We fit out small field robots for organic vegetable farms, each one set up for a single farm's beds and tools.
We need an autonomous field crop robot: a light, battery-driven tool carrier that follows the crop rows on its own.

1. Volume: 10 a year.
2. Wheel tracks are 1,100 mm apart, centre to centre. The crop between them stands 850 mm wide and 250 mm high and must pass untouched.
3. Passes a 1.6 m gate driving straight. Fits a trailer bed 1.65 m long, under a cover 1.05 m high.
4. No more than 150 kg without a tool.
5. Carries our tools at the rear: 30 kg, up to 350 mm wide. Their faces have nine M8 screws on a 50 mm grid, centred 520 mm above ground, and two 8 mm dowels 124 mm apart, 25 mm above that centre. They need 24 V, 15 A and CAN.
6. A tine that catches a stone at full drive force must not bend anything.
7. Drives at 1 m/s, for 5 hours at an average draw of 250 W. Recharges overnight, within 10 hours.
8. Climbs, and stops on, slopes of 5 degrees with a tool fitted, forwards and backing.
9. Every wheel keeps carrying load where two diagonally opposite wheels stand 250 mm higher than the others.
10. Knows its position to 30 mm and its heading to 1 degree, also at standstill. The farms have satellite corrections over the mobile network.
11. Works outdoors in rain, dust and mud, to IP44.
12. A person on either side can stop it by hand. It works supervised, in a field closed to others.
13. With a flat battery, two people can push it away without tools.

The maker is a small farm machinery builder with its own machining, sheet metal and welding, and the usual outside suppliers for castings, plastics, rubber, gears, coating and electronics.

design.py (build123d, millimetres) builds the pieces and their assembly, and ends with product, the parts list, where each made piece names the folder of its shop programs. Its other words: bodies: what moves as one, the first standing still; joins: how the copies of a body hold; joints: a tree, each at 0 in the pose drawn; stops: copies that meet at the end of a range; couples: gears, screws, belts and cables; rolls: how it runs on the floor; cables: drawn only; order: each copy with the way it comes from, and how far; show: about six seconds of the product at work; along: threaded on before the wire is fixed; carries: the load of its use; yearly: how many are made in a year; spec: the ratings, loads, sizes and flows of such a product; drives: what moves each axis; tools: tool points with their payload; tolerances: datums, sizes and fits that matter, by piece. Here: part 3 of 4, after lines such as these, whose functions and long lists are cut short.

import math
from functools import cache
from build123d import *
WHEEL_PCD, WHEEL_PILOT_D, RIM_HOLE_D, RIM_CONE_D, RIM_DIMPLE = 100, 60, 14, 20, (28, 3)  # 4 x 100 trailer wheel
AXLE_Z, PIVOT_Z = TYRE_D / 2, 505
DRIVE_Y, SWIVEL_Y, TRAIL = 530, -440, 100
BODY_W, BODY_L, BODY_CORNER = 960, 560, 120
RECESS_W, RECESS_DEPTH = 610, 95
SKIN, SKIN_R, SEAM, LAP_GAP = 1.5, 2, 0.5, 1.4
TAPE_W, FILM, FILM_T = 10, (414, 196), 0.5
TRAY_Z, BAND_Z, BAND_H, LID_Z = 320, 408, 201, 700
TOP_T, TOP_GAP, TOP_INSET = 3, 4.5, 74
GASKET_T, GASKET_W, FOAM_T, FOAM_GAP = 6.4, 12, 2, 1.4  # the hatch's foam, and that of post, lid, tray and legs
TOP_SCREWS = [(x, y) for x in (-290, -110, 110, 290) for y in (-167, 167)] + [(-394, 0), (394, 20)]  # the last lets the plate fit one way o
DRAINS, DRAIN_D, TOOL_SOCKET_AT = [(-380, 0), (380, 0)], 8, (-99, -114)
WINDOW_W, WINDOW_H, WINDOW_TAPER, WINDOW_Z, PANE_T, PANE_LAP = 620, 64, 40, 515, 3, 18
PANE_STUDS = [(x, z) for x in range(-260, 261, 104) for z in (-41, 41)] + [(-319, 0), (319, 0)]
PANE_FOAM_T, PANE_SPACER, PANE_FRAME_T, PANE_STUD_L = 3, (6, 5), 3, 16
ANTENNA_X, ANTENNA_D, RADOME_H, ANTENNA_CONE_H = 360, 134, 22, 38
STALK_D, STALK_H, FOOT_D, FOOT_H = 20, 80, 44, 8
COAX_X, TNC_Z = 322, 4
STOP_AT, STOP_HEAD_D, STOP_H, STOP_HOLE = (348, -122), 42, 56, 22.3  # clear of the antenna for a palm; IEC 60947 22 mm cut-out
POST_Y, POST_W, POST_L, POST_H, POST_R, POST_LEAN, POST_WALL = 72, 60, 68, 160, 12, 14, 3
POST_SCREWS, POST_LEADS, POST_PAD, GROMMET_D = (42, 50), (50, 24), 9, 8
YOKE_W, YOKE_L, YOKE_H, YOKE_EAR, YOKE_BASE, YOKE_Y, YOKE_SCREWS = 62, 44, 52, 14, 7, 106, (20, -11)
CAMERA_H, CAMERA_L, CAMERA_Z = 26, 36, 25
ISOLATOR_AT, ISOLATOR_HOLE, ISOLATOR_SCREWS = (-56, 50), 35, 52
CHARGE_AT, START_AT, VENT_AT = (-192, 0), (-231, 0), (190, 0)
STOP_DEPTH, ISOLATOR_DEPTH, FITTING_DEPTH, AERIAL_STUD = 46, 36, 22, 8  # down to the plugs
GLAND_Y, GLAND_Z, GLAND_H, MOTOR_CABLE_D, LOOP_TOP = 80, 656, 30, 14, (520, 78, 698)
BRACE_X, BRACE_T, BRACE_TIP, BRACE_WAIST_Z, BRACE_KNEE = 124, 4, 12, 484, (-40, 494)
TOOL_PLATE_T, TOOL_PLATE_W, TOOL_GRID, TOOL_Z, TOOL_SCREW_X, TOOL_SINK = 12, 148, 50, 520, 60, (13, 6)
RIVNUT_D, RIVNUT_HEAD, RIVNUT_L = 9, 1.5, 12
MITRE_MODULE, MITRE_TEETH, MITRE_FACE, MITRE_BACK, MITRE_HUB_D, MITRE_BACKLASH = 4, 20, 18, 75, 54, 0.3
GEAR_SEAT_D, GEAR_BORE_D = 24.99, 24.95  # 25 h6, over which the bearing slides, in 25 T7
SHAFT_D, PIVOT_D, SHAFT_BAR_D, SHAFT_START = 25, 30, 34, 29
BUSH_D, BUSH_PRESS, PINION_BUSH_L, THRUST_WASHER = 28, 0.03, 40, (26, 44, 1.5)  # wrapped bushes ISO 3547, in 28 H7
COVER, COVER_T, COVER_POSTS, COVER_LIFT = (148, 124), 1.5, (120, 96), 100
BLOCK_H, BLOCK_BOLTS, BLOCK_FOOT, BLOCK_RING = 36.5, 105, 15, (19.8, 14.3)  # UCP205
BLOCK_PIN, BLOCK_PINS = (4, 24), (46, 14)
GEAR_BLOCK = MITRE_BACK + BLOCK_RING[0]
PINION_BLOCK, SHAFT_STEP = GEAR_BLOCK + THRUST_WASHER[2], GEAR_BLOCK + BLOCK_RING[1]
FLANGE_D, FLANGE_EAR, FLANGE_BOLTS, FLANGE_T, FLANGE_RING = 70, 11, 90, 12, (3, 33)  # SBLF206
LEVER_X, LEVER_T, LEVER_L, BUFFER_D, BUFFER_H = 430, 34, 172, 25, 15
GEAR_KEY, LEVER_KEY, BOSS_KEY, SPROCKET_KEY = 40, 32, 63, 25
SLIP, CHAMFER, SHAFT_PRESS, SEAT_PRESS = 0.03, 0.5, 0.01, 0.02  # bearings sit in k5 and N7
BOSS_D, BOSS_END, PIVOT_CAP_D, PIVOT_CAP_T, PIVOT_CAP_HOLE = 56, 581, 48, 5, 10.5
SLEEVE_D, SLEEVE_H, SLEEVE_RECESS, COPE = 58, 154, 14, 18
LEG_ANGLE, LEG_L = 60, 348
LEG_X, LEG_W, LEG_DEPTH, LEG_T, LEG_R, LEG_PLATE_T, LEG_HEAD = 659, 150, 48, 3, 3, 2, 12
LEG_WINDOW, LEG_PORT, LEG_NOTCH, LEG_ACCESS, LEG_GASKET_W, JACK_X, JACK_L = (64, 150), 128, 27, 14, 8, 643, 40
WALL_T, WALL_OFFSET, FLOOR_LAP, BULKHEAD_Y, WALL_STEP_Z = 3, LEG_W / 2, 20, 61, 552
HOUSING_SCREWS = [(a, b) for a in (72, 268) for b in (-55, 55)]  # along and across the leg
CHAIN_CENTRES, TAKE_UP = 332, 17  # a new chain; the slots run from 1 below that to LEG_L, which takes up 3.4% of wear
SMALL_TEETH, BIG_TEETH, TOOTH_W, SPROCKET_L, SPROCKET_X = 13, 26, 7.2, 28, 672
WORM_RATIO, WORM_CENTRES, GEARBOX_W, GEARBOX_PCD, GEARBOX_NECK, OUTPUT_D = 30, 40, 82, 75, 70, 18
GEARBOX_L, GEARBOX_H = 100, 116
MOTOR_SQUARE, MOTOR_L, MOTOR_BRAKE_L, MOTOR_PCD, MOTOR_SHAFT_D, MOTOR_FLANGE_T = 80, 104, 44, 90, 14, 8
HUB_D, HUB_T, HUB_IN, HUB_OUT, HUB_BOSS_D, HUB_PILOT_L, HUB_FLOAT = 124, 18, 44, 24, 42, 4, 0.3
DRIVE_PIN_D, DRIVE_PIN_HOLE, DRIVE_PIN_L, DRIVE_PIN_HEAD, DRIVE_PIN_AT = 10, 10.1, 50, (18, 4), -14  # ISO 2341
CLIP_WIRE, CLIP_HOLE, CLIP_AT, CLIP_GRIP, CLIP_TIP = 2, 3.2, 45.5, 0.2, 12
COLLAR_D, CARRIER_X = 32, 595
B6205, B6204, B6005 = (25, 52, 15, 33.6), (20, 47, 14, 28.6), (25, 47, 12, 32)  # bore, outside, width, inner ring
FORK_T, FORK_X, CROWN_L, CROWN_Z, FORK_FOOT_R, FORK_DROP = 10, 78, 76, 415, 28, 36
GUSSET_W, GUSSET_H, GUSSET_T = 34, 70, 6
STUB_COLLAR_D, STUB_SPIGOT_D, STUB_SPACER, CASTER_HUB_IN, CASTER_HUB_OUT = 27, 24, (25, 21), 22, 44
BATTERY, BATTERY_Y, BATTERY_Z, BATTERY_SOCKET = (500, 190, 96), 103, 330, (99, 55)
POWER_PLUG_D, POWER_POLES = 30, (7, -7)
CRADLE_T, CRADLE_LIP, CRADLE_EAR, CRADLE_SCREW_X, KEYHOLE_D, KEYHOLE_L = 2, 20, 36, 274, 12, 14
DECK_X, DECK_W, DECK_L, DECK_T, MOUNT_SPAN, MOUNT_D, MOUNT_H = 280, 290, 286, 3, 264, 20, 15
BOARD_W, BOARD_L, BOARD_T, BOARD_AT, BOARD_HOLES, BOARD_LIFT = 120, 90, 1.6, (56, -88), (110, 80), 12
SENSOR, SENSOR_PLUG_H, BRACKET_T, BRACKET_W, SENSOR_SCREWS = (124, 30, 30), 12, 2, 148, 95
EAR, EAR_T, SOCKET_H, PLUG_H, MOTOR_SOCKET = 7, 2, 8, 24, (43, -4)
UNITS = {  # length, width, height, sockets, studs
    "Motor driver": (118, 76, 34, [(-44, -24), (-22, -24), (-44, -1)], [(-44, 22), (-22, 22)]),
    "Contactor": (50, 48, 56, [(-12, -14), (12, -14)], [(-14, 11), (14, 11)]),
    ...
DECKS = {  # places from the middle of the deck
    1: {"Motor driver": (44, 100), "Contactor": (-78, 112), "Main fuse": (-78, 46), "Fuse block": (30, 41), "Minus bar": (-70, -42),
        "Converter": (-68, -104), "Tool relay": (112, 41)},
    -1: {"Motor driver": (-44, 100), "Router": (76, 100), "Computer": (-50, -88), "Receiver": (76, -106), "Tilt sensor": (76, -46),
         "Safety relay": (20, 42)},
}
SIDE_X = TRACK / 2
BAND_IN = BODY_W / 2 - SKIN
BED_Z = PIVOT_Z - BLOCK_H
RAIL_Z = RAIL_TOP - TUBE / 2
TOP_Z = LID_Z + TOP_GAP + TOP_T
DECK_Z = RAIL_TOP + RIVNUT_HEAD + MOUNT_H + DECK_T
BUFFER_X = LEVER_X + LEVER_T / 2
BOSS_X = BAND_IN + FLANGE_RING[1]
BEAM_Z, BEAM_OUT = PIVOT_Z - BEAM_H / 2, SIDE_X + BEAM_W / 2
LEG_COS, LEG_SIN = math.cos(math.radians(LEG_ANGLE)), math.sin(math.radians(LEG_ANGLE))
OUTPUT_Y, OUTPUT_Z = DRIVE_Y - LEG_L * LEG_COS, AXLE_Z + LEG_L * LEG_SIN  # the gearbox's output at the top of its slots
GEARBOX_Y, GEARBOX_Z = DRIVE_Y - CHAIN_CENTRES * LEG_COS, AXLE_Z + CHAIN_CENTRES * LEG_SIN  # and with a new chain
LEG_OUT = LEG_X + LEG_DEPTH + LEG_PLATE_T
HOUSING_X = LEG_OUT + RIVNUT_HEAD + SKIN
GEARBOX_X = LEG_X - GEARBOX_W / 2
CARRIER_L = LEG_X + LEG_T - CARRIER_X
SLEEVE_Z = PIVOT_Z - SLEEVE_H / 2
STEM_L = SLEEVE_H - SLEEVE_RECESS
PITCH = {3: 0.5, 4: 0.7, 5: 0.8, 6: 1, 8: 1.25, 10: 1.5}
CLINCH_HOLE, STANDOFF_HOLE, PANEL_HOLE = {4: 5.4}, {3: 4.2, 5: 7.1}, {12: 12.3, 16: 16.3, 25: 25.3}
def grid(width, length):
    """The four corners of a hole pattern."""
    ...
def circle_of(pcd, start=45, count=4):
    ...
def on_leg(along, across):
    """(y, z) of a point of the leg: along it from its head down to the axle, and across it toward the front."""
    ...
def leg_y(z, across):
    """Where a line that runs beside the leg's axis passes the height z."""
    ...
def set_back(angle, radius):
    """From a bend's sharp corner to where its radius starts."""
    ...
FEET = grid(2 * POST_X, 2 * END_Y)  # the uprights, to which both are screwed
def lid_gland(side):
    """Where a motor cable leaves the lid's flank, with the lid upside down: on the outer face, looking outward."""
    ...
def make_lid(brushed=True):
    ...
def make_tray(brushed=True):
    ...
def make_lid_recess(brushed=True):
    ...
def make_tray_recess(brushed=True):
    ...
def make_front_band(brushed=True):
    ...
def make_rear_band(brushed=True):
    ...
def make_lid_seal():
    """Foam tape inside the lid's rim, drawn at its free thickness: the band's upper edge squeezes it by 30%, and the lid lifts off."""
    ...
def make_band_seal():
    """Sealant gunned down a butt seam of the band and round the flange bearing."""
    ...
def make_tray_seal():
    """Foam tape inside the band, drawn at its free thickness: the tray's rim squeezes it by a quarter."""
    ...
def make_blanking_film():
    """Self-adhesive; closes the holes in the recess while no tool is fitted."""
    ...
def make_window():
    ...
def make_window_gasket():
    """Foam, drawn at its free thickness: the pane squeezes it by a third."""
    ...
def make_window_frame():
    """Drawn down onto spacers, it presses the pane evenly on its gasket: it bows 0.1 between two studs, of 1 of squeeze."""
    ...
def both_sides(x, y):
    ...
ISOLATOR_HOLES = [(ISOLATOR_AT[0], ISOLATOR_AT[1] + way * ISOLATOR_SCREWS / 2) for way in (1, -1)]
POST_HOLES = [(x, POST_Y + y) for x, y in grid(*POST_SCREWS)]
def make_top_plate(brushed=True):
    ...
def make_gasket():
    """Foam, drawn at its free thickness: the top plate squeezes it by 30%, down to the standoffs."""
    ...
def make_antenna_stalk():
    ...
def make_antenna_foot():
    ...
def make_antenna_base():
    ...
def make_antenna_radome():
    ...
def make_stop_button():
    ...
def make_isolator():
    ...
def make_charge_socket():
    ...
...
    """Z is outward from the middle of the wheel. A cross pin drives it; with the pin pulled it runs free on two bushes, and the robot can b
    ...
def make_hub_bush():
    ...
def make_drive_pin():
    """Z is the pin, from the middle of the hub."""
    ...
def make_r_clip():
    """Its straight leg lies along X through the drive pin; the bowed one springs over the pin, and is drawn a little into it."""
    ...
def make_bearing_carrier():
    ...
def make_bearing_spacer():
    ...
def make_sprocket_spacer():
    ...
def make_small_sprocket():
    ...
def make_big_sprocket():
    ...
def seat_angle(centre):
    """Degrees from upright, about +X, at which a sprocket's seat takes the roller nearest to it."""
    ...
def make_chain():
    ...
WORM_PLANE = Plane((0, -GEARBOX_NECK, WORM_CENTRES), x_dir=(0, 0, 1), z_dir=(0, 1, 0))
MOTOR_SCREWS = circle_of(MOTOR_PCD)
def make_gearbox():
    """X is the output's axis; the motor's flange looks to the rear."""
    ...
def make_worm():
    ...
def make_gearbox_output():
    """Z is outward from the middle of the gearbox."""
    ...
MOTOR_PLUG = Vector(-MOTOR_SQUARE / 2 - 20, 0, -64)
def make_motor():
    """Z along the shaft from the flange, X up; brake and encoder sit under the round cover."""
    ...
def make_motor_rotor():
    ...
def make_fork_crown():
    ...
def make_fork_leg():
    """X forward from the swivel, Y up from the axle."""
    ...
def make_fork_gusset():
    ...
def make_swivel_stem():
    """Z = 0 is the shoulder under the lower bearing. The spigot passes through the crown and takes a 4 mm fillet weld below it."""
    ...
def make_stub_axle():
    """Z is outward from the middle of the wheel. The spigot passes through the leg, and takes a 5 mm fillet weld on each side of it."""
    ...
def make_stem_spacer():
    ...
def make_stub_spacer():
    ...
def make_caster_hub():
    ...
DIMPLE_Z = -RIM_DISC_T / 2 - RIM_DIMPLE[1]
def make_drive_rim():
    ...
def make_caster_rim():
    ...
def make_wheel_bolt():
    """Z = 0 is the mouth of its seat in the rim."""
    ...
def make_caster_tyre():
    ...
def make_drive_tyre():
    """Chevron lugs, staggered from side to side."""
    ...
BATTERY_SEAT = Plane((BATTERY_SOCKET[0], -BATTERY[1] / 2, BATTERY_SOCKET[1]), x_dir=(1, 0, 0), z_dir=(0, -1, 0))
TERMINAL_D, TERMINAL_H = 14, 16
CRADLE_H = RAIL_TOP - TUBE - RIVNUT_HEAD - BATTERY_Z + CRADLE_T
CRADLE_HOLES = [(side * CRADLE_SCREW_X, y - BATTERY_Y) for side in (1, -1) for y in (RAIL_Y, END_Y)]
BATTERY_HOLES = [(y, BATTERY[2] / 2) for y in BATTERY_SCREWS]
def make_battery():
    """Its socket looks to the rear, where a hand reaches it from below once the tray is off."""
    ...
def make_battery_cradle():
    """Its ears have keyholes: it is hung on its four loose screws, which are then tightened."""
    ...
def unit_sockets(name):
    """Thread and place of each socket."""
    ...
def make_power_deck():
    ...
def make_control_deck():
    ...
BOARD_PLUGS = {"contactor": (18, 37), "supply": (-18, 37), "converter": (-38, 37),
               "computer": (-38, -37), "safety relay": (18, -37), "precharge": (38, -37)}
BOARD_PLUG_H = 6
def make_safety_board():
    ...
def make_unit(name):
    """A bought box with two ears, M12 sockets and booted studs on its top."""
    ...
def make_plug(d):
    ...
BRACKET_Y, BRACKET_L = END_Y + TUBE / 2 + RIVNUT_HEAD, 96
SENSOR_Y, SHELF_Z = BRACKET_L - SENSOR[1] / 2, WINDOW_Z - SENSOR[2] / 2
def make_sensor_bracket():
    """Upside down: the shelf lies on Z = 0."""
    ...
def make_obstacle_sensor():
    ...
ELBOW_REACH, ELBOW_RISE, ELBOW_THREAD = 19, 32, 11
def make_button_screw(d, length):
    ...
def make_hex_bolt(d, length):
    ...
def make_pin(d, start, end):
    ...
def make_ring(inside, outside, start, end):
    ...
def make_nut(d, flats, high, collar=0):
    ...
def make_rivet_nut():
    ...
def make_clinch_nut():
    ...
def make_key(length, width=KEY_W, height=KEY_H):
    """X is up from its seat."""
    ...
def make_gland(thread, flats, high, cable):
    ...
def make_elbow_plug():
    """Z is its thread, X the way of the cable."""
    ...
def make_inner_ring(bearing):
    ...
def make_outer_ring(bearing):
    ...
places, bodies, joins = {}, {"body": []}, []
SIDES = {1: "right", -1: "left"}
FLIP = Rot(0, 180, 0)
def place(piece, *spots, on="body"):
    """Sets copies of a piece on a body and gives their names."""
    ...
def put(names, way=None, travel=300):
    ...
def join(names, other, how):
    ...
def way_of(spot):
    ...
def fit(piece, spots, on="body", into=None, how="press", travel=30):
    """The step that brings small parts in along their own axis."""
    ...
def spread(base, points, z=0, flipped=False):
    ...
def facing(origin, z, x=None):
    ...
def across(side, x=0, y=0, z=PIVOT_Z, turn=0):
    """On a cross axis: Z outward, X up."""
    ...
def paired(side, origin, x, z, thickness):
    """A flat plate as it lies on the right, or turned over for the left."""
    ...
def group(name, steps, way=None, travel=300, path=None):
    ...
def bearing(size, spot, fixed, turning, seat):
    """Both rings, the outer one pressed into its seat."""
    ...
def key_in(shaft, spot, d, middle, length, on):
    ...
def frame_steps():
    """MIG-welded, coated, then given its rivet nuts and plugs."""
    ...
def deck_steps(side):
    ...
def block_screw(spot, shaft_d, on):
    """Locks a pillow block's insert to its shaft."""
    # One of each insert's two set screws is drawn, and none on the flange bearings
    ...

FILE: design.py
def differential_steps():
    """Each of the three shafts lies in two self-aligning bearings, so that none can bind."""
    steps, blocks = [], []
    for side, word in SIDES.items():
        axis, spot = f"{word} rocker", across(side)
        shaft, seat = place("Half-shaft", spot, on=axis), spot * Pos(0, 0, GEAR_BLOCK)
        blocks.append((place("Pillow block", seat), seat))
        bench = [put(shaft), key_in(shaft, spot, PIVOT_D, BUFFER_X, LEVER_KEY, axis),
                 put(place("Stop lever", spot * Pos(0, 0, LEVER_X), on=axis), (side, 0, 0), 160),
                 put(blocks[-1][0] + place("Pillow block insert", seat, on=axis), (-side, 0, 0), 170), block_screw(seat, GEAR_SEAT_D, axis),
                 key_in(shaft, spot, SHAFT_D, GEAR_KEY_AT, GEAR_KEY, axis), put(join(place("Mitre gear", spot, on=axis), shaft, "press"), (-side, 0, 0), 60)]
        steps += group(f"{word} half-shaft", bench, (0, 0, 1))
    for end, word in ((1, "front"), (-1, "rear")):
        axis, level = f"{word} pinion", facing((0, 0, PIVOT_Z), (0, end, 0), (0, 0, 1))
        pinion, back, seat = place("Mitre pinion", level * Rot(0, 0, 180 / MITRE_TEETH), on=axis), level * Pos(0, 0, MITRE_BACK), level * Pos(0, 0, PINION_BLOCK)
        blocks.append((place("Pillow block", seat), seat))
        steps += [*group(axis, [put(pinion), fit("Pinion bush", [back], on=axis, into=pinion, travel=50)], path=[[0, 31 * end, 0], [0, 0, 300]]),
                  put(place("Thrust washer", back), (0, 0, 1)), put(blocks[-1][0] + place("Pillow block insert", seat), (0, 0, 1))]
    steps += [put(place("Pinion shaft", facing((0, 0, PIVOT_Z), (0, 1, 0), (0, 0, 1))), (0, 1, 0)),
              *[block_screw(seat, SHAFT_D - SLIP, "body") for _, seat in blocks[2:]],
              fit("Washer M10", spread(Pos(0, 0, BED_Z + BLOCK_FOOT), BED_BOLTS), travel=240),
              fit("Block bolt", spread(Pos(0, 0, BED_Z + BLOCK_FOOT + 2), BED_BOLTS), travel=240)]
    # A setting gauge holds the shafts square and the gears at their mounting distance while the blocks are bolted, drilled through the bed's holes and pinned
    for block, seat in blocks:
        spots = [seat * facing((BLOCK_FOOT - BLOCK_H, y, z), (1, 0, 0)) for y, z in both_sides(*BLOCK_PINS)]
        steps.append(fit("Block pin", spots, into=block + ["Bed-1"], travel=240))
    steps += [fit("Cover post", spread(Pos(0, 0, BED_Z), grid(*COVER_POSTS)), travel=240), fit("Gear cover", [Pos(0, 0, BED_Z + COVER_LIFT)], travel=140),
              fit("Screw M6x12, thread lock", spread(Pos(0, 0, BED_Z + COVER_LIFT + COVER_T), grid(*COVER_POSTS)), travel=140)]
    for side, word in SIDES.items():
        axis, wall = f"{word} rocker", across(side, BAND_IN)
        steps += [fit("Pivot spacer", [across(side, LEVER_X + LEVER_T)], on=axis, travel=130),
                  put(place("Flange bearing", wall) + place("Flange bearing insert", wall, on=axis), (side, 0, 0), 130),
                  fit("Screw M10x25, thread lock", spread(wall, [(0, FLANGE_BOLTS / 2), (0, -FLANGE_BOLTS / 2)], FLANGE_T))]
    return steps


def outfit_steps():
    """Tool plate and obstacle sensor."""
    tool, shelf = facing((0, -BRACKET_Y, TOOL_PLATE_Z), (0, -1, 0), (1, 0, 0)), Pos(0, BRACKET_Y, SHELF_Z) * FLIP
    sensor = [put(place("Sensor bracket", shelf)), fit("Obstacle sensor", [Pos(0, BRACKET_Y + SENSOR_Y, SHELF_Z)], travel=60),
              fit("Screw M3x6, thread lock", spread(shelf, both_sides(SENSOR_SCREWS / 2, SENSOR_Y), BRACKET_T))]
    return [fit("Tool plate", [tool]), fit("Screw M6x16, thread lock", spread(tool, TOOL_SCREWS, TOOL_PLATE_T - TOOL_SINK[1])),
            fit("Blanking screw, thread lock", spread(tool, tool_grid(TOOL_PLATE_Z), TOOL_PLATE_T - 1)), *group("sensor", sensor, (0, 1, 0)),
            fit("Screw M6x12, thread lock", [facing((s * TOOL_SCREW_X, BRACKET_Y + BRACKET_T, RAIL_Z), (0, 1, 0)) for s in SIDES])]


def battery_steps():
    """The battery goes in from below, and the tray after it."""
    floor, under = Pos(0, BATTERY_Y, BATTERY_Z - CRADLE_T), Pos(0, 0, TRAY_Z)
    battery = [put(place("Battery cradle", floor)), fit("Battery", [Pos(0, BATTERY_Y, BATTERY_Z)], travel=140),
               *[fit("Screw M6x12, thread lock", [facing((s * (BATTERY[0] / 2 + CRADLE_T), BATTERY_Y + y, BATTERY_Z + z), (s, 0, 0)) for y,
                                                  z in BATTERY_HOLES]) for s in SIDES]]
    tray, below, inside = place("Tray", under), lambda points: spread(under, points, flipped=True), lambda points: spread(under, points, SKIN)
    bench = [put(tray), put(join(place("Tray recess", under), tray, "weld"), (0, 0, 1), 120), fit("Drain plug", below(DRAINS)), fit("Panel nut M12", inside(DRAINS)),
             fit("Tool socket", below([TOOL_SOCKET_AT])), fit("Panel nut M25", inside([TOOL_SOCKET_AT]))]
    return [fit("Screw M6x12, thread lock", spread(floor, CRADLE_HOLES, CRADLE_H - CRADLE_T, True), travel=120),
            *group("battery", battery, path=[[0, -KEYHOLE_L, 0], [0, 0, -300]]), fit("Power plug", [BATTERY_PLUG]),
            *group("tray", bench, (0, 0, -1)), fit("Screw M6x12, thread lock", below(FEET))]


BATTERY_PLUG = Pos(0, BATTERY_Y, BATTERY_Z) * BATTERY_SEAT.offset(SOCKET_H).location
ISOLATOR_PLUG = Pos(*ISOLATOR_AT, TOP_Z - ISOLATOR_DEPTH) * FLIP
LID = Pos(0, 0, LID_Z) * FLIP
TOP = Pos(0, 0, TOP_Z)
POST = TOP * Pos(0, POST_Y)
YOKE = TOP * Pos(0, YOKE_Y, POST_H)


def cover_steps():
    lid, recess = place("Lid", LID), place("Lid recess", LID)
    front, rear = (place(f"{word} band", Pos(0, 0, BAND_Z)) for word in ("Front", "Rear"))
    face = facing((0, BODY_L / 2, WINDOW_Z), (0, -1, 0), (1, 0, 0))
    frame, film = face * Pos(0, 0, SKIN + PANE_SPACER[1]), facing((0, RECESS_DEPTH - BODY_L / 2, BAND_Z + 1 + FILM[1] / 2), (0, -1, 0), (1, 0, 0))
    steps = group("front band", [put(front), put(join(place("Window stud", *spread(face, PANE_STUDS)), front, "press"), (0, 1, 0), 30),
                                 fit("Window gasket", [face * Pos(0, 0, SKIN)], into=front, how="glue"), fit("Window spacer", spread(face, PANE_STUDS, SKIN)),
                                 fit("Window", [frame * Pos(0, 0, -PANE_T)]), fit("Window frame", [frame]),
                                 fit("Locknut M4", spread(frame, PANE_STUDS, PANE_FRAME_T))], (0, 1, 0))
    steps += [put(rear, (0, -1, 0)), fit("Blanking film", [film], into=rear, how="glue")]
    for side in SIDES:
        spots = [facing((side * BODY_W / 2, y, PIVOT_Z + z), (side, 0, 0)) for y, z in CHEEK_SCREWS]
        steps += [fit("Sealing washer M6", spots), fit("Screw M6x12, thread lock", [spot * Pos(0, 0, 1) for spot in spots]),
                  {"put": join(place("Band seal", Rot(0, 0, 90 - 90 * side)), front + rear, "glue"), "in_place": "poured"}]
    tape = lambda piece, on: {"put": join(place(piece, Location()), on, "glue"), "in_place": "wound"}  # it is stuck on from the roll
    bench = [put(lid), put(join(recess, lid, "weld"), (0, 0, -1), 120),
             put(join(place("Top standoff", *spread(Pos(0, 0, LID_Z - SKIN), TOP_SCREWS)), lid, "press"), (0, 0, -1), 30),
             fit("Gasket", [Pos(0, 0, LID_Z)], into=lid, how="glue"), tape("Lid seal", lid + recess)]
    for side in SIDES:
        seat = LID * lid_gland(side).location
        bench += [fit("Cable gland M25", [seat]), fit("Panel nut M25", [seat * Pos(0, 0, -SKIN) * FLIP])]
    return [*steps, tape("Tray seal", front + rear), *group("lid", bench, (0, 0, 1)), fit("Screw M6x12, thread lock", spread(Pos(0, 0, LID_Z), FEET))]


def top_steps():
    sheet, below = place("Top plate", TOP * Pos(0, 0, -TOP_T)), lambda points: spread(TOP, points, -TOP_T, True)
    masts, coax, stops = both_sides(ANTENNA_X, 0), both_sides(COAX_X, 0), both_sides(*STOP_AT)
    steps = [put(sheet), fit("Antenna foot", spread(TOP, masts)), fit("Antenna stalk", spread(TOP, masts, FOOT_H)), fit("Sealing washer M8", below(masts)),
             fit("Screw M8x25, thread lock", spread(TOP, masts, -TOP_T - 1, True))]
    for side in SIDES:
        spot = TOP * Pos(side * ANTENNA_X, 0, FOOT_H + STALK_H) * Rot(0, 0, 90 + 90 * side)
        steps.append(put(place("Antenna base", spot) + place("Antenna radome", spot * Pos(0, 0, ANTENNA_CONE_H)), (0, 0, 1), 40))
    steps += [fit("Cable gland M12", spread(TOP, coax), travel=20), fit("Start button", spread(TOP, [START_AT])), fit("Panel nut M12", below(coax + [START_AT])),
              fit("Charge socket", spread(TOP, [CHARGE_AT])), fit("Vent", spread(TOP, [VENT_AT])), fit("Panel nut M16", below([CHARGE_AT, VENT_AT])),
              fit("Stop button", spread(TOP, stops), travel=50), fit("Panel nut M22", below(stops), travel=50),
              fit("Isolator", spread(TOP, [ISOLATOR_AT]), travel=60), fit("Screw M4x12, thread lock", spread(TOP, ISOLATOR_HOLES, 3)),
              fit("Locknut M4", below(ISOLATOR_HOLES)), fit("Power plug", [ISOLATOR_PLUG])]
    post, aerial = place("Post", POST), POST * AERIAL_SEAT.location
    head = [put(post), fit("Insert M4", spread(POST, grid(*POST_SCREWS), flipped=True), into=post), fit("Insert M4", spread(YOKE, YOKE_HOLES), into=post),
            fit("Insert M6", [aerial], into=post), fit("Aerial", [aerial]), fit("Grommet", spread(YOKE, [(0, CAMERA_LEAD)]), into=post),
            fit("Camera yoke", [YOKE]), fit("Screw M4x12, thread lock", spread(YOKE, YOKE_HOLES, YOKE_BASE)),
            put(place("Camera", YOKE * Pos(0, 0, CAMERA_Z)), (0, 0, 1), 60),
            *[fit("Screw M4x20, thread lock", [YOKE * facing((s * YOKE_W / 2, 0, CAMERA_Z), (s, 0, 0))]) for s in SIDES]]
    steps += [fit("Post gasket", [POST], into=sheet, how="glue"), *group("post", head, (0, 0, 1), 40), fit("Screw M4x8, thread lock", below(POST_HOLES))]
    return group("top", steps, (0, 0, 1)) + [fit("Screw M5x8, thread lock", spread(TOP, TOP_SCREWS))]


def caster_steps(side, sleeve):
    """The fork is MIG-welded. Each bearing is pressed in by its outer ring; the inner rings slide on, and the end screw clamps them and their spacer."""
    word = SIDES[side]
    rocker, caster, wheel, out = f"{word} rocker", f"{word} caster", f"{word} caster wheel", (side, 0, 0)
    swivel, axle = Pos(side * SIDE_X, SWIVEL_Y, SLEEVE_Z), across(side, SIDE_X, SWIVEL_Y - TRAIL, AXLE_Z)
    crown = place("Fork crown", paired(side, (SIDE_X, SWIVEL_Y, CROWN_Z), (1, 0, 0), (0, 0, 1), FORK_T), on=caster)
    leg = join(place("Fork leg", paired(side, (SIDE_X + FORK_X, SWIVEL_Y, AXLE_Z), (0, 1, 0), (1, 0, 0), FORK_T), on=caster), crown, "weld")
    gusset = join(place("Fork gusset", paired(side, (SIDE_X + FORK_X, SWIVEL_Y - CROWN_L / 2 + 14, CROWN_Z), (-1, 0, 0), (0, -1, 0), GUSSET_T), on=caster),
                  crown + leg, "weld")
    stem, stub = join(place("Swivel stem", swivel, on=caster), crown, "weld"), join(place("Stub axle", axle, on=caster), leg, "weld")
    hub = place("Caster hub", axle, on=wheel)
    hub_rings = [bearing(6204, axle * Pos(0, 0, z), wheel, caster, hub) for z in (-CASTER_HUB_IN, CASTER_HUB_OUT - B6204[2])]
    rings = [bearing(6005, swivel * Pos(0, 0, z), rocker, caster, sleeve) for z in (0, STEM_L - B6005[2])]
    end = axle * Pos(0, 0, -CASTER_HUB_IN) * FLIP
    fork = [put(crown), put(stem, (0, 0, 1), 40), put(leg, (0, 0, -1), 40), put(stub, (-side, 0, 0), 40), put(gusset, (-side, 0, -1), 40),
            *group(f"{word} caster hub", [put(hub), put(hub_rings[1], out, 40)], (-side, 0, 0), 100),
            put(place("Stub spacer", axle * Pos(0, 0, B6204[2] - CASTER_HUB_IN), on=caster), (-side, 0, 0), 70), put(hub_rings[0], (-side, 0, 0), 40),
            fit("End washer M8", [end], on=caster), fit("Screw M8x16, thread lock", [end * Pos(0, 0, 3)], on=caster)]
    return [put(rings[0], (0, 0, -1), 40), *group(f"{word} fork", fork, (0, 0, -1), 170),
            fit("Stem spacer", [swivel * Pos(0, 0, B6005[2])], on=caster, travel=160), put(rings[1], (0, 0, 1), 40),
            fit("End washer M8", [swivel * Pos(0, 0, STEM_L)], on=caster), fit("Screw M8x16, thread lock", [swivel * Pos(0, 0, STEM_L + 3)], on=caster),
            fit("Sleeve cap", [swivel * Pos(0, 0, SLEEVE_H)], on=rocker, into=sleeve)]


def motor_spot(side):
    return Pos(side * GEARBOX_X, GEARBOX_Y, GEARBOX_Z) * WORM_PLANE.location


def jack_seat(side, z):
    """On the axis of the chain's tension screw, looking down."""
    return Pos(side * JACK_X, JACK_Y, z) * FLIP

def drive_steps(side, web):
    """Axle, gearmotor and chain. web is the leg's own frame, on its inner face."""
    word = SIDES[side]
    rocker, wheel, output, rotor = (f"{word} {part}" for part in ("rocker", "wheel", "output", "rotor"))
    out, inward = (side, 0, 0), (-side, 0, 0)
    still, axis = across(side, 0, DRIVE_Y, AXLE_Z, 90 - LEG_ANGLE), across(side, 0, DRIVE_Y, AXLE_Z, seat_angle(AXLE_AT))
    inside = lambda points: [facing((web * Pos(x, y, side * LEG_T)).position, out) for x, y in points]
    carrier, axle = place("Bearing carrier", still * Pos(0, 0, CARRIER_X), on=rocker), place("Drive axle", axis, on=wheel)
    rings = [bearing(6205, still * Pos(0, 0, CARRIER_X + z), rocker, wheel, carrier) for z in (0, CARRIER_L - B6205[2])]
    join([r[1] for r in rings], axle, "press")
    hub_end, far_end, middle = axis * Pos(0, 0, AXLE_START) * FLIP, axis * Pos(0, 0, SPROCKET_X + SPROCKET_L), axis * Pos(0, 0, SIDE_X)
    hub = place("Drive hub", middle, on=wheel)
    bushes = [fit("Hub bush", [middle * end], on=wheel, into=hub) for end in (Pos(0, 0, HUB_OUT), Pos(0, 0, -HUB_IN) * FLIP)]
    bench = [put(carrier), put(rings[0], inward, 40), put(place("Bearing spacer", axis * Pos(0, 0, CARRIER_X + B6205[2]), on=wheel), out, 80),
             put(rings[1], out, 40),
             put(axle, inward, 130), *group(f"{word} hub", [put(hub), *bushes], inward, 90),
             fit("End washer M10", [hub_end], on=wheel), fit("Screw M10x20, thread lock", [hub_end * Pos(0, 0, 3)], on=wheel),
             fit("Sprocket spacer", [axis * Pos(0, 0, LEG_X + LEG_T)], on=wheel, travel=60), key_in(axle, axis, SHAFT_D, SPROCKET_KEY_AT, SPROCKET_KEY, wheel)]
    steps = [*group(f"{word} axle", bench, inward, 60), fit("Screw M6x16, thread lock", inside(CARRIER_SCREWS), on=rocker, travel=70),
             fit("Big sprocket", [axis * Pos(0, 0, SPROCKET_X)], on=wheel, travel=70), fit("End washer M10", [far_end], on=wheel),
             fit("Screw M10x20, thread lock", [far_end * Pos(0, 0, 3)], on=wheel)]
    flange, shaft = motor_spot(side), across(side, GEARBOX_X, GEARBOX_Y, GEARBOX_Z, seat_angle(SMALL_AT))
    teeth = shaft * Pos(0, 0, SPROCKET_X - GEARBOX_X)
    pinion = place("Gearbox output", shaft, on=output)
    bench = [put(place("Worm gearbox", Pos(side * GEARBOX_X, GEARBOX_Y, GEARBOX_Z), on=rocker) + place("Gearbox worm", flange, on=rotor) + pinion),
             put(place("Motor", flange, on=rocker) + place("Motor rotor", flange, on=rotor), (0, -1, 0), 60),
             fit("Screw M6x16, thread lock", spread(flange, MOTOR_SCREWS, -MOTOR_FLANGE_T, True), on=rocker),
             put(join(place("Key 6x6x22", teeth * Pos(OUTPUT_D / 2 - 3.5, 0, SPROCKET_L / 2 - 1), on=output), pinion, "press"), Plane(teeth).x_dir, 20),
             fit("Small sprocket", [teeth], on=output, travel=40), fit("End washer M6", [teeth * Pos(0, 0, SPROCKET_L)], on=output),
             fit("Screw M6x16, thread lock", [teeth * Pos(0, 0, SPROCKET_L + 2)], on=output)]
    # The chain is closed by its joining link through the leg's window, and drawn as one loop
    chain = place("Chain", web * Pos(0, 0, side * (SPROCKET_X + TOOTH_W / 2 - LEG_X)), on=rocker)
    jack = [put(place("Tension screw", jack_seat(side, GEARBOX_Z - GEARBOX_L / 2 - JACK_L), on=rocker)),
            put(place("Tension nut", jack_seat(side, BEAM_Z - RIVNUT_L), on=rocker), (0, 0, 1), 40)]
    notch = Vector(from_output(TAKE_UP / 2, 0)) - SMALL_AT
    clamps = inside([(SMALL_AT[0] + y, SMALL_AT[1] + z) for y, z in GEARBOX_SCREWS])  # a 4 mm key passes the chain to all four
    return [*steps, *group(f"{word} gearmotor", bench, path=[[0, round(notch.X, 3), round(notch.Y, 3)], [0, 0, 180]]),
            fit("Screw M6x12, thread lock", clamps, on=rocker, travel=70), {"put": chain, "in_place": "threaded"}, *group(f"{word} tensioner", jack, (0, 0, -1), 40)]


def rocker_steps(side):
    """MIG-welded in a jig and coated, fitted out on the bench, then keyed onto its half-shaft."""
    word = SIDES[side]
    on, out, inward = f"{word} rocker", (side, 0, 0), (-side, 0, 0)
    web = side_plane(side * LEG_X).location * Pos(OUTPUT_Y, OUTPUT_Z)
    beam_ = place(f"{word.title()} beam", Pos(side * SIDE_X, 0, PIVOT_Z), on=on)
    weld = lambda piece, spot, to: join(place(piece, spot, on=on), to, "weld")
    boss, sleeve = weld("Pivot boss", across(side, BOSS_X), beam_), weld("Swivel sleeve", Pos(side * SIDE_X, SWIVEL_Y, SLEEVE_Z), beam_)
    floor = weld("Motor floor", paired(side, (SIDE_X, 0, BEAM_Z - WALL_T), (1, 0, 0), (0, 0, 1), WALL_T), beam_)
    leg = weld(f"{word.title()} leg", web, floor)
    bulkhead = weld("Bulkhead", paired(side, (BEAM_OUT, OUTPUT_Y + BULKHEAD_Y + WALL_T, BEAM_Z), (1, 0, 0), (0, -1, 0), WALL_T), beam_ + leg + floor)
    foot = Vector(SIDE_X, leg_y(BEAM_Z, WALL_OFFSET), BEAM_Z) + Vector(0, LEG_SIN, LEG_COS) * WALL_T
    wall = weld("Front wall", paired(side, tuple(foot), (1, 0, 0), (0, -LEG_SIN, -LEG_COS), WALL_T), beam_ + leg + floor)
    down, ahead = Vector(0, LEG_COS, -LEG_SIN), Vector(0, LEG_SIN, LEG_COS)
    middle = facing((side * (LEG_X + LEG_DEPTH / 2), DRIVE_Y, AXLE_Z), -ahead, down)
    toe = weld("Leg toe", middle * Pos(0, -LEG_DEPTH / 2, -TOE_R - LEG_PLATE_T), leg)
    steps = [put(beam_), put(boss, out, 100), put(sleeve, (0, -1, 0), 60), put(floor, (0, 0, -1), 40), put(leg, out, 80), put(toe, down, 80),
             put(bulkhead, (0, 0, 1), 160), put(wall, ahead, 60)]
    on_side = lambda x, thickness: paired(side, (x, OUTPUT_Y, OUTPUT_Z), (0, 1, 0), (1, 0, 0), thickness)
    cover = weld("Leg plate", on_side(LEG_X + LEG_DEPTH, LEG_PLATE_T), leg + toe)
    spots = lambda x: [facing((side * x, *on_leg(*p)), out) for p in HOUSING_SCREWS]
    steps += [put(cover, out, 40), fit("Rivet nut", spots(LEG_OUT), on=on, into=cover, how="crimp"),
              fit("Rivet nut", [jack_seat(side, BEAM_Z) * FLIP], on=on, into=floor, how="crimp"), *drive_steps(side, web),
              put(join(place("Leg gasket", on_side(LEG_OUT, FOAM_T), on=on), cover, "glue"), out, 30)]
    seat = elbow_seat(side).location
    housing = [put(place(f"{word.title()} housing", side_plane(side * HOUSING_X).location, on=on)), fit("Elbow plug", [seat], on=on),
               fit("Panel nut M25", [seat * Pos(0, 0, -SKIN) * FLIP], on=on)]
    steps += group(f"{word} housing", housing, out, 220) + [fit("Screw M6x12, thread lock", spots(HOUSING_X), on=on)] + caster_steps(side, sleeve)
    for kind, body, y, turn in (("Drive", f"{word} wheel", DRIVE_Y, seat_angle(AXLE_AT)), ("Caster", f"{word} caster wheel", SWIVEL_Y - TRAIL, 0)):
        spot = across(side, SIDE_X, y, AXLE_Z, turn)
        steps += [put(place(f"{kind} rim", spot, on=body) + place(f"{kind} tyre", across(1, side * SIDE_X, y, AXLE_Z), on=body), inward, 120),
                  fit("Wheel bolt, thread lock", spread(spot, circle_of(WHEEL_PCD), DIMPLE_Z, True), on=body)]
    n, spot = 1 if side > 0 else 2, across(side, SIDE_X + DRIVE_PIN_AT, DRIVE_Y, AXLE_Z, seat_angle(AXLE_AT)) * Rot(-90, 0, 0)
    pin, hole = place("Drive pin", spot, on=f"{word} wheel"), spot * Pos(0, 0, HUB_BOSS_D / 2 - CLIP_AT)
    clip = join(place("R-clip", hole, on=f"{word} wheel"), pin, "clamp")
    for names, way in ((pin, way_of(spot) * (DRIVE_PIN_L + 1)), (clip, Plane(hole).x_dir * 20)):
        steps.append({"put": names, "path": [[round(v, 3) for v in way], [-side * 80, 0, 0]]})
    shaft = [f"Half-shaft-{n}"]
    return [key_in(shaft, across(side), PIVOT_D, BOSS_KEY_AT, BOSS_KEY, on), *group(on, steps, out, 100),
            fit("Pivot cap", [across(side, BOSS_END)], on=on), fit("Screw M10x20, thread lock", [across(side, BOSS_END + PIVOT_CAP_T)], on=on)]


order = [*frame_steps(), *deck_steps(1), *deck_steps(-1), *differential_steps(), *outfit_steps(), *cover_steps(),
         *rocker_steps(1), *rocker_steps(-1), *battery_steps(), *top_steps()]

# ---------------------------------------------------------------- cables

RED, BLACK, BLUE = "#c0281e plastic", "black rubber", "#2a5db0 plastic"
BEND, MOTOR_BEND = 3.5, 3  # radii, in diameters
LOOM_Z, LOOM_STEP = 582, 9
SERVICE_TURN = [(-32, 24, -26), (84, 24, -26), (84, -60, 0), (0, -60, 0)]  # from the motor's plug


def way_points(d, corners, on="body"):
    """From corner to corner, each of them rounded."""
    corners = [Vector(c) for c in corners]
    ways = [(b - a).normalized() for a, b in zip(corners, corners[1:])]
    points = [(corners[0], ways[0])]
    for corner, before, after in zip(corners[1:], ways, ways[1:]):
        back = set_back(before.get_angle(after), (MOTOR_BEND if d == MOTOR_CABLE_D else BEND) * d)
        points += [(corner - before * back, before), (corner + after * back, after)]
    return [[on, [round(v, 2) for v in point], [round(v, 4) for v in way]] for point, way in points + [(corners[-1], ways[-1])]]


def lead(d, finish, start, end, level, *past, before=()):
    """Leaves its terminal upright, runs across at its level of the loom, and comes upright to the other terminal.
    Every lead to the top plate or the tray ends there in a plug, and is long enough to open it by 120 mm and pull that by hand."""
    across_loom = [(x, y, LOOM_Z + level * LOOM_STEP) for x, y in ((start.X, start.Y), *past, (end.X, end.Y))]
    return {"d": d, "finish": finish, "through": way_points(d, [*before, start, *across_loom, end])}


def terminals(name, side):
    """The tops of a unit's plugs, then of its studs."""
    (x, y), (_, _, height, _, studs) = DECKS[side][name], UNITS[name]
    tops = [(at, SOCKET_H + PLUG_H) for _, at in unit_sockets(name)] + [(at, TERMINAL_H) for at in studs]
    return [Vector(side * DECK_X + x + u, y + v, DECK_Z + height + rise) for (u, v), rise in tops]


def motor_cables(side, plug):
    """Driver to lid gland, a free loop over the gap to the elbow plug, and on to the motor in a turn that lets the housing be drawn off."""
    rocker, gland, seat = f"{SIDES[side]} rocker", LID * lid_gland(-side).location, elbow_seat(side).location
    on = lambda spot, *point: (spot * Pos(*point)).position
    inside = way_points(MOTOR_CABLE_D, [plug, plug + (0, 0, 48), on(gland, 0, 0, -60), on(gland, 0, 0, GLAND_H)])
    elbow = on(seat, ELBOW_RISE, 0, ELBOW_REACH)
    loop = [["body", [side * LOOP_TOP[0], *LOOP_TOP[1:]], [side, 0, 0]], [rocker, [round(v, 2) for v in elbow], [0, 0, -1]]]
    socket = on(motor_spot(side), *MOTOR_PLUG)
    turn = [socket + (side * x, y, z) for x, y, z in SERVICE_TURN]
    tail = way_points(MOTOR_CABLE_D, [on(seat, 0, 0, -ELBOW_THREAD), on(seat, 0, 0, -ELBOW_THREAD - 24), *turn, socket], rocker)
    return [{"d": MOTOR_CABLE_D, "finish": BLACK, "through": points} for points in (inside + loop, tail)]


def harness():
    (plus, minus), (keyed_in, keyed_out) = ([(plug * Pos(x, 0, PLUG_H)).position for x in POWER_POLES] for plug in (BATTERY_PLUG, ISOLATOR_PLUG))
    (fuse_in, fuse_out), (coil, mirror_contact, live, switched), bar = (terminals(name, 1) for name in ("Main fuse", "Contactor", "Minus bar"))
    feed, *twelve = terminals("Converter", 1)
    charge_in, charge_out, control_in, control_out, tool_in, tool_out, precharge_in, precharge_out = terminals("Fuse block", 1)
    tool_control, tool_fused, tool_switched = terminals("Tool relay", 1)
    right, left = (dict(zip(("CAN in", "CAN out", "STO", "motor", "plus", "minus"), terminals("Motor driver", side))) for side in SIDES)
    relay = dict(zip(("left stop", "left STO", "start", "board", "right stop", "mirror", "right STO"), terminals("Safety relay", -1)))
    pc = dict(zip(("CAN", "router", "obstacles", "camera", "board", "supply", "receiver", "tilt"), terminals("Computer", -1)))
    router, receiver, (tilt,) = (terminals(name, -1) for name in ("Router", "Receiver", "Tilt sensor"))
    board = {name: Vector(DECK_X + BOARD_AT[0] + x, BOARD_AT[1] + y, DECK_Z - DECK_T + BOARD_LIFT + BOARD_T + BOARD_PLUG_H) for name,
             (x, y) in BOARD_PLUGS.items()}
    charge, start = (Vector(*at, TOP_Z - FITTING_DEPTH) for at in (CHARGE_AT, START_AT))
    stop = {side: Vector(side * STOP_AT[0], STOP_AT[1], TOP_Z - STOP_DEPTH) for side in SIDES}
    antenna = {side: Vector(side * COAX_X, 0, TOP_Z + FOOT_H + STALK_H + TNC_Z) for side in SIDES}
    camera, aerial = Vector(0, YOKE_Y, TOP_Z + POST_H + CAMERA_Z), (POST * AERIAL_SEAT.location * Pos(0, 0, -AERIAL_STUD)).position
    obstacles, tool = Vector(0, BRACKET_Y + SENSOR_Y, SHELF_Z + SENSOR[2] + SENSOR_PLUG_H), Vector(*TOOL_SOCKET_AT, TRAY_Z + FITTING_DEPTH)
    lug, pin = Vector(0, 4, 0), Vector(2, 0, 0)
    riser = lambda pole: Vector(pole.X, TOOL_SOCKET_AT[1], pole.Z)  # the open bay between the bed, a brace and the two rear rails
    past_braces = lambda y: both_sides(BRACE_X + 20, y)
    return [
        lead(8, RED, riser(plus), fuse_in, 1, (plus.X, -50), before=[plus]), lead(8, BLACK, riser(minus), bar[0], 4, (minus.X, -42), before=[minus]),
        lead(8, RED, fuse_out + lug, keyed_in, 0), lead(8, RED, keyed_out, live - lug, 3, (-30, 100)),
        lead(7, RED, switched - lug, right["plus"], 5), lead(7, RED, switched + lug, left["plus"], 7),
        lead(7, BLACK, bar[4], right["minus"], 2), lead(7, BLACK, bar[1], left["minus"], 6),
        lead(7, RED, fuse_out - lug, charge_in, 1), lead(3, RED, charge + pin, charge_out, 5), lead(3, BLACK, charge - pin, bar[2] + lug, 4),
        lead(7, RED, live + lug, control_in, 5), lead(2.5, RED, control_out, board["supply"] - pin, 1), lead(2.5, BLACK, bar[3], board["supply"] + pin, 2),
        lead(7, RED, switched + 3 * pin, tool_in, 4), lead(4, RED, tool_out, tool_fused, 0), lead(4, RED, tool_switched, tool + 3 * pin, 3),
        lead(4, BLACK, bar[2] - lug, tool - 3 * pin, 5), lead(5, BLUE, right["CAN out"], tool + lug, 3), lead(4, BLACK, coil + pin, tool_control, 3),
        lead(7, RED, switched - 3 * pin, precharge_in, 6), lead(2.5, RED, board["precharge"], precharge_out, 1),
        lead(5, BLACK, board["converter"], feed, 0), lead(4, BLACK, board["contactor"], coil - pin, 0),
        lead(4, BLUE, board["computer"], pc["board"], 6, *past_braces(-72)), lead(5, BLACK, board["safety relay"], relay["board"], 2),
        lead(4, BLACK, relay["start"], start, 0), lead(5, BLACK, relay["left stop"], stop[-1], 4), lead(5, BLACK, relay["right stop"], stop[1], 6),
        lead(4, BLACK, relay["mirror"], mirror_contact, 2), lead(4, BLACK, relay["left STO"], left["STO"], 5), lead(4, BLACK, relay["right STO"], right["STO"], 1),
        lead(5, BLACK, twelve[1], pc["supply"], 6, *past_braces(-80)), lead(5, BLACK, twelve[0], router[2], 0),
        lead(5, BLUE, pc["CAN"], left["CAN in"], 2), lead(5, BLUE, left["CAN out"], right["CAN in"], 4), lead(5, BLUE, pc["router"], router[0], 3),
        lead(4, BLUE, pc["receiver"], receiver[1], 0), lead(4, BLUE, pc["tilt"], tilt, 0), lead(4, BLUE, obstacles, pc["obstacles"], 3),
        lead(4, BLACK, camera + (0, CAMERA_LEAD, 0), pc["camera"], 3, before=[camera - (0, CAMERA_L / 2, 0)]),
        lead(3, BLACK, aerial - (18, 0, 0), router[1], 1, before=[aerial]),
        lead(5, BLACK, antenna[1], receiver[2], 5), lead(5, BLACK, antenna[-1], receiver[0], 5, (-340, -50)),
        *motor_cables(1, right["motor"]), *motor_cables(-1, left["motor"]),
    ]


if __name__ == "__main__":
    assembly = Compound(children=[
        *[at * make_lid() for at in places["Lid"]],  # Lid
        *[at * make_lid_recess() for at in places["Lid recess"]],  # Lid recess
        *[at * make_tray() for at in places["Tray"]],  # Tray
        *[at * make_tray_recess() for at in places["Tray recess"]],  # Tray recess
        *[at * make_top_plate() for at in places["Top plate"]],  # Top plate
        *[at * make_front_band() for at in places["Front band"]],  # Front band
        *[at * make_rear_band() for at in places["Rear band"]],  # Rear band
        *[at * make_window() for at in places["Window"]],  # Window
        *[at * make_gasket() for at in places["Gasket"]],  # Gasket
        *[at * make_window_gasket() for at in places["Window gasket"]],  # Window gasket
        *[at * make_post_gasket() for at in places["Post gasket"]],  # Post gasket
        *[at * make_blanking_film() for at in places["Blanking film"]],  # Blanking film
        *[at * make_gear_cover() for at in places["Gear cover"]],  # Gear cover
        *[at * make_antenna_stalk() for at in places["Antenna stalk"]],  # Antenna stalk
        *[at * make_antenna_foot() for at in places["Antenna foot"]],  # Antenna foot
        *[at * make_post() for at in places["Post"]],  # Post
        *[at * make_camera_yoke() for at in places["Camera yoke"]],  # Camera yoke
        *[at * make_main_rail() for at in places["Main rail"]],  # Main rail
        *[at * make_end_rail() for at in places["End rail"]],  # End rail
        *[at * make_tie() for at in places["Tie"]],  # Tie
        *[at * make_upright() for at in places["Upright"]],  # Upright
        *[at * make_bed() for at in places["Bed"]],  # Bed
        *[at * make_cheek() for at in places["Cheek"]],  # Cheek
        *[at * make_tool_plate() for at in places["Tool plate"]],  # Tool plate
        *[at * make_half_shaft() for at in places["Half-shaft"]],  # Half-shaft
        *[at * make_pinion_shaft() for at in places["Pinion shaft"]],  # Pinion shaft
        *[at * make_stop_lever() for at in places["Stop lever"]],  # Stop lever
        *[at * make_pivot_spacer() for at in places["Pivot spacer"]],  # Pivot spacer
        *[at * make_pivot_cap() for at in places["Pivot cap"]],  # Pivot cap
        *[at * make_right_beam() for at in places["Right beam"]],  # Right beam
        *[at * make_left_beam() for at in places["Left beam"]],  # Left beam
        *[at * make_pivot_boss() for at in places["Pivot boss"]],  # Pivot boss
        *[at * make_swivel_sleeve() for at in places["Swivel sleeve"]],  # Swivel sleeve
        *[at * make_right_leg() for at in places["Right leg"]],  # Right leg
        *[at * make_left_leg() for at in places["Left leg"]],  # Left leg
        *[at * make_leg_toe() for at in places["Leg toe"]],  # Leg toe
        *[at * make_leg_plate() for at in places["Leg plate"]],  # Leg plate
        *[at * make_motor_floor() for at in places["Motor floor"]],  # Motor floor
        *[at * make_front_wall() for at in places["Front wall"]],  # Front wall
        *[at * make_bulkhead() for at in places["Bulkhead"]],  # Bulkhead
        *[at * make_right_housing() for at in places["Right housing"]],  # Right housing
        *[at * make_left_housing() for at in places["Left housing"]],  # Left housing
        *[at * make_drive_axle() for at in places["Drive axle"]],  # Drive axle
        *[at * make_drive_hub() for at in places["Drive hub"]],  # Drive hub
        *[at * make_bearing_carrier() for at in places["Bearing carrier"]],  # Bearing carrier
        *[at * make_bearing_spacer() for at in places["Bearing spacer"]],  # Bearing spacer
        *[at * make_sprocket_spacer() for at in places["Sprocket spacer"]],  # Sprocket spacer
        *[at * make_fork_crown() for at in places["Fork crown"]],  # Fork crown
        *[at * make_fork_leg() for at in places["Fork leg"]],  # Fork leg
        *[at * make_fork_gusset() for at in places["Fork gusset"]],  # Fork gusset
        *[at * make_swivel_stem() for at in places["Swivel stem"]],  # Swivel stem
        *[at * make_stub_axle() for at in places["Stub axle"]],  # Stub axle
        *[at * make_caster_hub() for at in places["Caster hub"]],  # Caster hub
        *[at * make_battery_cradle() for at in places["Battery cradle"]],  # Battery cradle
        *[at * make_power_deck() for at in places["Power deck"]],  # Power deck
        *[at * make_control_deck() for at in places["Control deck"]],  # Control deck
        *[at * make_safety_board() for at in places["Safety board"]],  # Safety board
        *[at * make_sensor_bracket() for at in places["Sensor bracket"]],  # Sensor bracket
        *[at * make_tool_brace() for at in places["Tool brace"]],  # Tool brace
        *[at * make_window_frame() for at in places["Window frame"]],  # Window frame
        *[at * make_leg_gasket() for at in places["Leg gasket"]],  # Leg gasket
        *[at * make_stem_spacer() for at in places["Stem spacer"]],  # Stem spacer
        *[at * make_stub_spacer() for at in places["Stub spacer"]],  # Stub spacer
        *[at * make_antenna_base() for at in places["Antenna base"]],  # Antenna base
        *[at * make_antenna_radome() for at in places["Antenna radome"]],  # Antenna radome
        *[at * make_stop_button() for at in places["Stop button"]],  # Stop button
        *[at * make_isolator() for at in places["Isolator"]],  # Isolator
        *[at * make_charge_socket() for at in places["Charge socket"]],  # Charge socket
        *[at * make_start_button() for at in places["Start button"]],  # Start button
        *[at * make_vent() for at in places["Vent"]],  # Vent
        *[at * make_drain_plug() for at in places["Drain plug"]],  # Drain plug
        *[at * make_tool_socket() for at in places["Tool socket"]],  # Tool socket
        *[at * make_camera() for at in places["Camera"]],  # Camera
        *[at * make_aerial() for at in places["Aerial"]],  # Aerial
        *[at * make_lid_seal() for at in places["Lid seal"]],  # Lid seal
        *[at * make_band_seal() for at in places["Band seal"]],  # Band seal
        *[at * make_grommet() for at in places["Grommet"]],  # Grommet
        *[at * make_tray_seal() for at in places["Tray seal"]],  # Tray seal
        *[at * make_cover_post() for at in places["Cover post"]],  # Cover post
        *[at * make_tube_plug() for at in places["Tube plug"]],  # Tube plug
        *[at * make_mitre_gear() for at in places["Mitre gear"]],  # Mitre gear
        *[at * make_mitre_pinion() for at in places["Mitre pinion"]],  # Mitre pinion
        *[at * make_pinion_bush() for at in places["Pinion bush"]],  # Pinion bush
        *[at * make_ring(*THRUST_WASHER[:2], 0, THRUST_WASHER[2]) for at in places["Thrust washer"]],  # Thrust washer
        *[at * make_hub_bush() for at in places["Hub bush"]],  # Hub bush
        *[at * make_drive_pin() for at in places["Drive pin"]],  # Drive pin
        *[at * make_r_clip() for at in places["R-clip"]],  # R-clip
        *[at * make_pillow_block() for at in places["Pillow block"]],  # Pillow block
        *[at * make_flange_bearing() for at in places["Flange bearing"]],  # Flange bearing
        *[at * make_rocker_buffer() for at in places["Rocker buffer"]],  # Rocker buffer
        *[at * make_deck_mount() for at in places["Deck mount"]],  # Deck mount
        *[at * make_sleeve_cap() for at in places["Sleeve cap"]],  # Sleeve cap
        *[at * make_small_sprocket() for at in places["Small sprocket"]],  # Small sprocket
        *[at * make_big_sprocket() for at in places["Big sprocket"]],  # Big sprocket
        *[at * make_chain() for at in places["Chain"]],  # Chain
        *[at * make_gearbox_output() for at in places["Gearbox output"]],  # Gearbox output
        *[at * make_motor() for at in places["Motor"]],  # Motor
        *[at * make_motor_rotor() for at in places["Motor rotor"]],  # Motor rotor
        *[at * make_drive_rim() for at in places["Drive rim"]],  # Drive rim
        *[at * make_drive_tyre() for at in places["Drive tyre"]],  # Drive tyre
        *[at * make_caster_rim() for at in places["Caster rim"]],  # Caster rim
        *[at * make_caster_tyre() for at in places["Caster tyre"]],  # Caster tyre
        *[at * make_battery() for at in places["Battery"]],  # Battery
        *[at * make_obstacle_sensor() for at in places["Obstacle sensor"]],  # Obstacle sensor
        *[at * make_pillow_insert() for at in places["Pillow block insert"]],  # Pillow block insert
        *[at * make_flange_insert() for at in places["Flange bearing insert"]],  # Flange bearing insert
        *[at * make_gearbox() for at in places["Worm gearbox"]],  # Worm gearbox
        *[at * make_worm() for at in places["Gearbox worm"]],  # Gearbox worm
        *[at * make_unit("Motor driver") for at in places["Motor driver"]],  # Motor driver
        *[at * make_unit("Contactor") for at in places["Contactor"]],  # Contactor
        *[at * make_unit("Safety relay") for at in places["Safety relay"]],  # Safety relay
        *[at * make_unit("Main fuse") for at in places["Main fuse"]],  # Main fuse
        *[at * make_unit("Fuse block") for at in places["Fuse block"]],  # Fuse block
        *[at * make_unit("Tool relay") for at in places["Tool relay"]],  # Tool relay
        *[at * make_unit("Minus bar") for at in places["Minus bar"]],  # Minus bar
        *[at * make_unit("Converter") for at in places["Converter"]],  # Converter
        *[at * make_unit("Computer") for at in places["Computer"]],  # Computer
        *[at * make_unit("Router") for at in places["Router"]],  # Router
        *[at * make_unit("Receiver") for at in places["Receiver"]],  # Receiver
        *[at * make_unit("Tilt sensor") for at in places["Tilt sensor"]],  # Tilt sensor
        *[at * make_plug(12) for at in places["Plug"]],  # Plug
        *[at * make_plug(23) for at in places["Motor plug"]],  # Motor plug
        *[at * make_plug(POWER_PLUG_D) for at in places["Power plug"]],  # Power plug
        *[at * make_elbow_plug() for at in places["Elbow plug"]],  # Elbow plug
        *[at * make_gland(25, 29, GLAND_H, MOTOR_CABLE_D) for at in places["Cable gland M25"]],  # Cable gland M25
        *[at * make_gland(12, 15, 22, 6) for at in places["Cable gland M12"]],  # Cable gland M12
        *[at * make_inner_ring(B6205) for at in places["Bearing 6205 inner ring"]],  # Bearing 6205 inner ring
        *[at * make_outer_ring(B6205) for at in places["Bearing 6205 outer ring"]],  # Bearing 6205 outer ring
        *[at * make_inner_ring(B6204) for at in places["Bearing 6204 inner ring"]],  # Bearing 6204 inner ring
        *[at * make_outer_ring(B6204) for at in places["Bearing 6204 outer ring"]],  # Bearing 6204 outer ring
        *[at * make_inner_ring(B6005) for at in places["Bearing 6005 inner ring"]],  # Bearing 6005 inner ring
        *[at * make_outer_ring(B6005) for at in places["Bearing 6005 outer ring"]],  # Bearing 6005 outer ring
        *[at * make_key(SPROCKET_KEY) for at in places["Key 8x7x25"]],  # Key 8x7x25
        *[at * make_key(LEVER_KEY) for at in places["Key 8x7x32"]],  # Key 8x7x32
        *[at * make_key(GEAR_KEY) for at in places["Key 8x7x40"]],  # Key 8x7x40
        *[at * make_key(BOSS_KEY) for at in places["Key 8x7x63"]],  # Key 8x7x63
        *[at * make_key(22, 6, 6) for at in places["Key 6x6x22"]],  # Key 6x6x22
        *[at * make_button_screw(3, 6) for at in places["Screw M3x6, thread lock"]],  # Screw M3x6, thread lock
        *[at * make_button_screw(4, 8) for at in places["Screw M4x8, thread lock"]],  # Screw M4x8, thread lock
        *[at * make_button_screw(4, 12) for at in places["Screw M4x12, thread lock"]],  # Screw M4x12, thread lock
        *[at * make_button_screw(4, 20) for at in places["Screw M4x20, thread lock"]],  # Screw M4x20, thread lock
        *[at * make_button_screw(5, 8) for at in places["Screw M5x8, thread lock"]],  # Screw M5x8, thread lock
        *[at * make_button_screw(6, 12) for at in places["Screw M6x12, thread lock"]],  # Screw M6x12, thread lock
        *[at * make_button_screw(6, 16) for at in places["Screw M6x16, thread lock"]],  # Screw M6x16, thread lock
        *[at * make_button_screw(8, 25) for at in places["Screw M8x25, thread lock"]],  # Screw M8x25, thread lock
        *[at * make_button_screw(10, 20) for at in places["Screw M10x20, thread lock"]],  # Screw M10x20, thread lock
        *[at * make_button_screw(8, 16) for at in places["Screw M8x16, thread lock"]],  # Screw M8x16, thread lock
        *[at * make_button_screw(10, 25) for at in places["Screw M10x25, thread lock"]],  # Screw M10x25, thread lock
        *[at * make_hex_bolt(6, JACK_L) for at in places["Tension screw"]],  # Tension screw
        *[at * make_hex_bolt(10, 30) for at in places["Block bolt"]],  # Block bolt
        *[at * make_wheel_bolt() for at in places["Wheel bolt, thread lock"]],  # Wheel bolt, thread lock
        *[at * make_pin(6, -6, 0) for at in places["Set screw M6x6"]],  # Set screw M6x6
        *[at * make_pin(8, -8, 0) for at in places["Blanking screw, thread lock"]],  # Blanking screw, thread lock
        *[at * make_pin(BLOCK_PIN[0], -BLOCK_PIN[1], 0) for at in places["Block pin"]],  # Block pin
        *[at * make_ring(10.5, 20, 0, 2) for at in places["Washer M10"]],  # Washer M10
        *[at * make_ring(6.6, 22, 0, 2) for at in places["End washer M6"]],  # End washer M6
        *[at * make_ring(9, 28, 0, 3) for at in places["End washer M8"]],  # End washer M8
        *[at * make_ring(11, 34, 0, 3) for at in places["End washer M10"]],  # End washer M10
        *[at * make_ring(4.3, PANE_SPACER[0], 0, PANE_SPACER[1]) for at in places["Window spacer"]],  # Window spacer
        *[at * make_pin(4, 0, PANE_STUD_L) for at in places["Window stud"]],  # Window stud
        *[at * make_nut(4, 7, 3.2, 5) for at in places["Locknut M4"]],  # Locknut M4
        *[at * make_nut(6, 10, 5.2, 7) for at in places["Locknut M6"]],  # Locknut M6
        *[at * make_nut(6, 10, 5.2) for at in places["Tension nut"]],  # Tension nut
        *[at * make_ring(6, 11, 0, 1) for at in places["Sealing washer M6"]],  # Sealing washer M6

        *[at * make_ring(8, 14, 0, 1) for at in places["Sealing washer M8"]],  # Sealing washer M8
        *[at * make_nut(12, 18, 6) for at in places["Panel nut M12"]],  # Panel nut M12
        *[at * make_nut(16, 24, 8) for at in places["Panel nut M16"]],  # Panel nut M16
        *[at * make_nut(22, 27, 5) for at in places["Panel nut M22"]],  # Panel nut M22
        *[at * make_nut(25, 32, 6) for at in places["Panel nut M25"]],  # Panel nut M25
        *[at * make_rivet_nut() for at in places["Rivet nut"]],  # Rivet nut
        *[at * make_clinch_nut() for at in places["Clinch nut"]],  # Clinch nut
        *[at * make_ring(3, STANDOFF_HOLE[3], 0, BOARD_LIFT) for at in places["Board standoff"]],  # Board standoff
        *[at * make_ring(5, STANDOFF_HOLE[5], 0, SKIN + TOP_GAP) for at in places["Top standoff"]],  # Top standoff
        *[at * make_ring(4, 5, -8, 0) for at in places["Insert M4"]],  # Insert M4
        *[at * make_ring(6, 7, -8, 0) for at in places["Insert M6"]],  # Insert M6
    ])


# ---------------------------------------------------------------- product

GREEN, WHITE, GREY = "#7ad23c paint", "white paint", "dark grey paint"
SHEET, ALLOY, MILD, TOUGH, SHAFT = "aluminium 5052-H32", "aluminium 6061-T6", "mild steel S235", "structural steel S355", "steel C45"


def made(material, finish, *names):
    return {name: {"folder": name.lower().replace(" ", "_").replace("-", "_"), "material": material, "finish": finish} for name in names}


def bought(name, material, finish, grams, *threads):
    return {"bought": name, "material": material, "finish": finish, "grams": grams, **({"threads": list(threads)} if threads else {})}


def thread(d, start, end, male=False, pitch=None):
    """Between two points, or two heights on the axis."""
    start, end = ([0, 0, p] if isinstance(p, (int, float)) else list(p) for p in (start, end))
    return {"male": male, "d": d, "pitch": pitch or PITCH[d], "from": start, "to": end}


def unit(name, sold_as, finish, grams):
    high, case = UNITS[name][2], "PA6-GF30" if "plastic" in finish else ALLOY
    return {name: bought(sold_as, case, finish, grams, *[thread(d, (*at, high + SOCKET_H), (*at, high), pitch=1) for d, at in unit_sockets(name)])}


MOTOR = "brushless servo motor 24 V 400 W, 1.27 N m at 3000 rpm, with encoder and 2 N m power-off brake"
GEARBOX, MITRE = "worm gearbox size 40, ratio 30, 45 N m", "mitre gear module 4, 20 teeth, case-hardened, "
ANTENNA, BLOCK, FLANGE = "multi-band GNSS survey antenna, 5/8-11 UNC", "pillow block bearing UCP205", "flange bearing unit SBLF206"
DRIVE_WHEEL, CASTER_WHEEL = "pneumatic wheel 4.00-8, lug tread, 4 x 100", "pneumatic wheel 4.80-8, smooth tread, 4 x 100"
pieces = {
    **made(SHEET, WHITE, "Lid", "Lid recess", "Tray", "Tray recess", "Right housing", "Left housing"),
    **made(ALLOY, WHITE, "Top plate"),
    **made(SHEET, GREEN, "Front band", "Rear band"),
    **made(SHEET, "aluminium", "Battery cradle", "Power deck", "Control deck", "Sensor bracket", "Gear cover", "Window frame"),
    **made(MILD, GREY, "Main rail", "End rail", "Tie", "Upright", "Bed", "Cheek", "Tool brace"),
    **made(MILD, "zinc steel", "Stem spacer", "Stub spacer"),
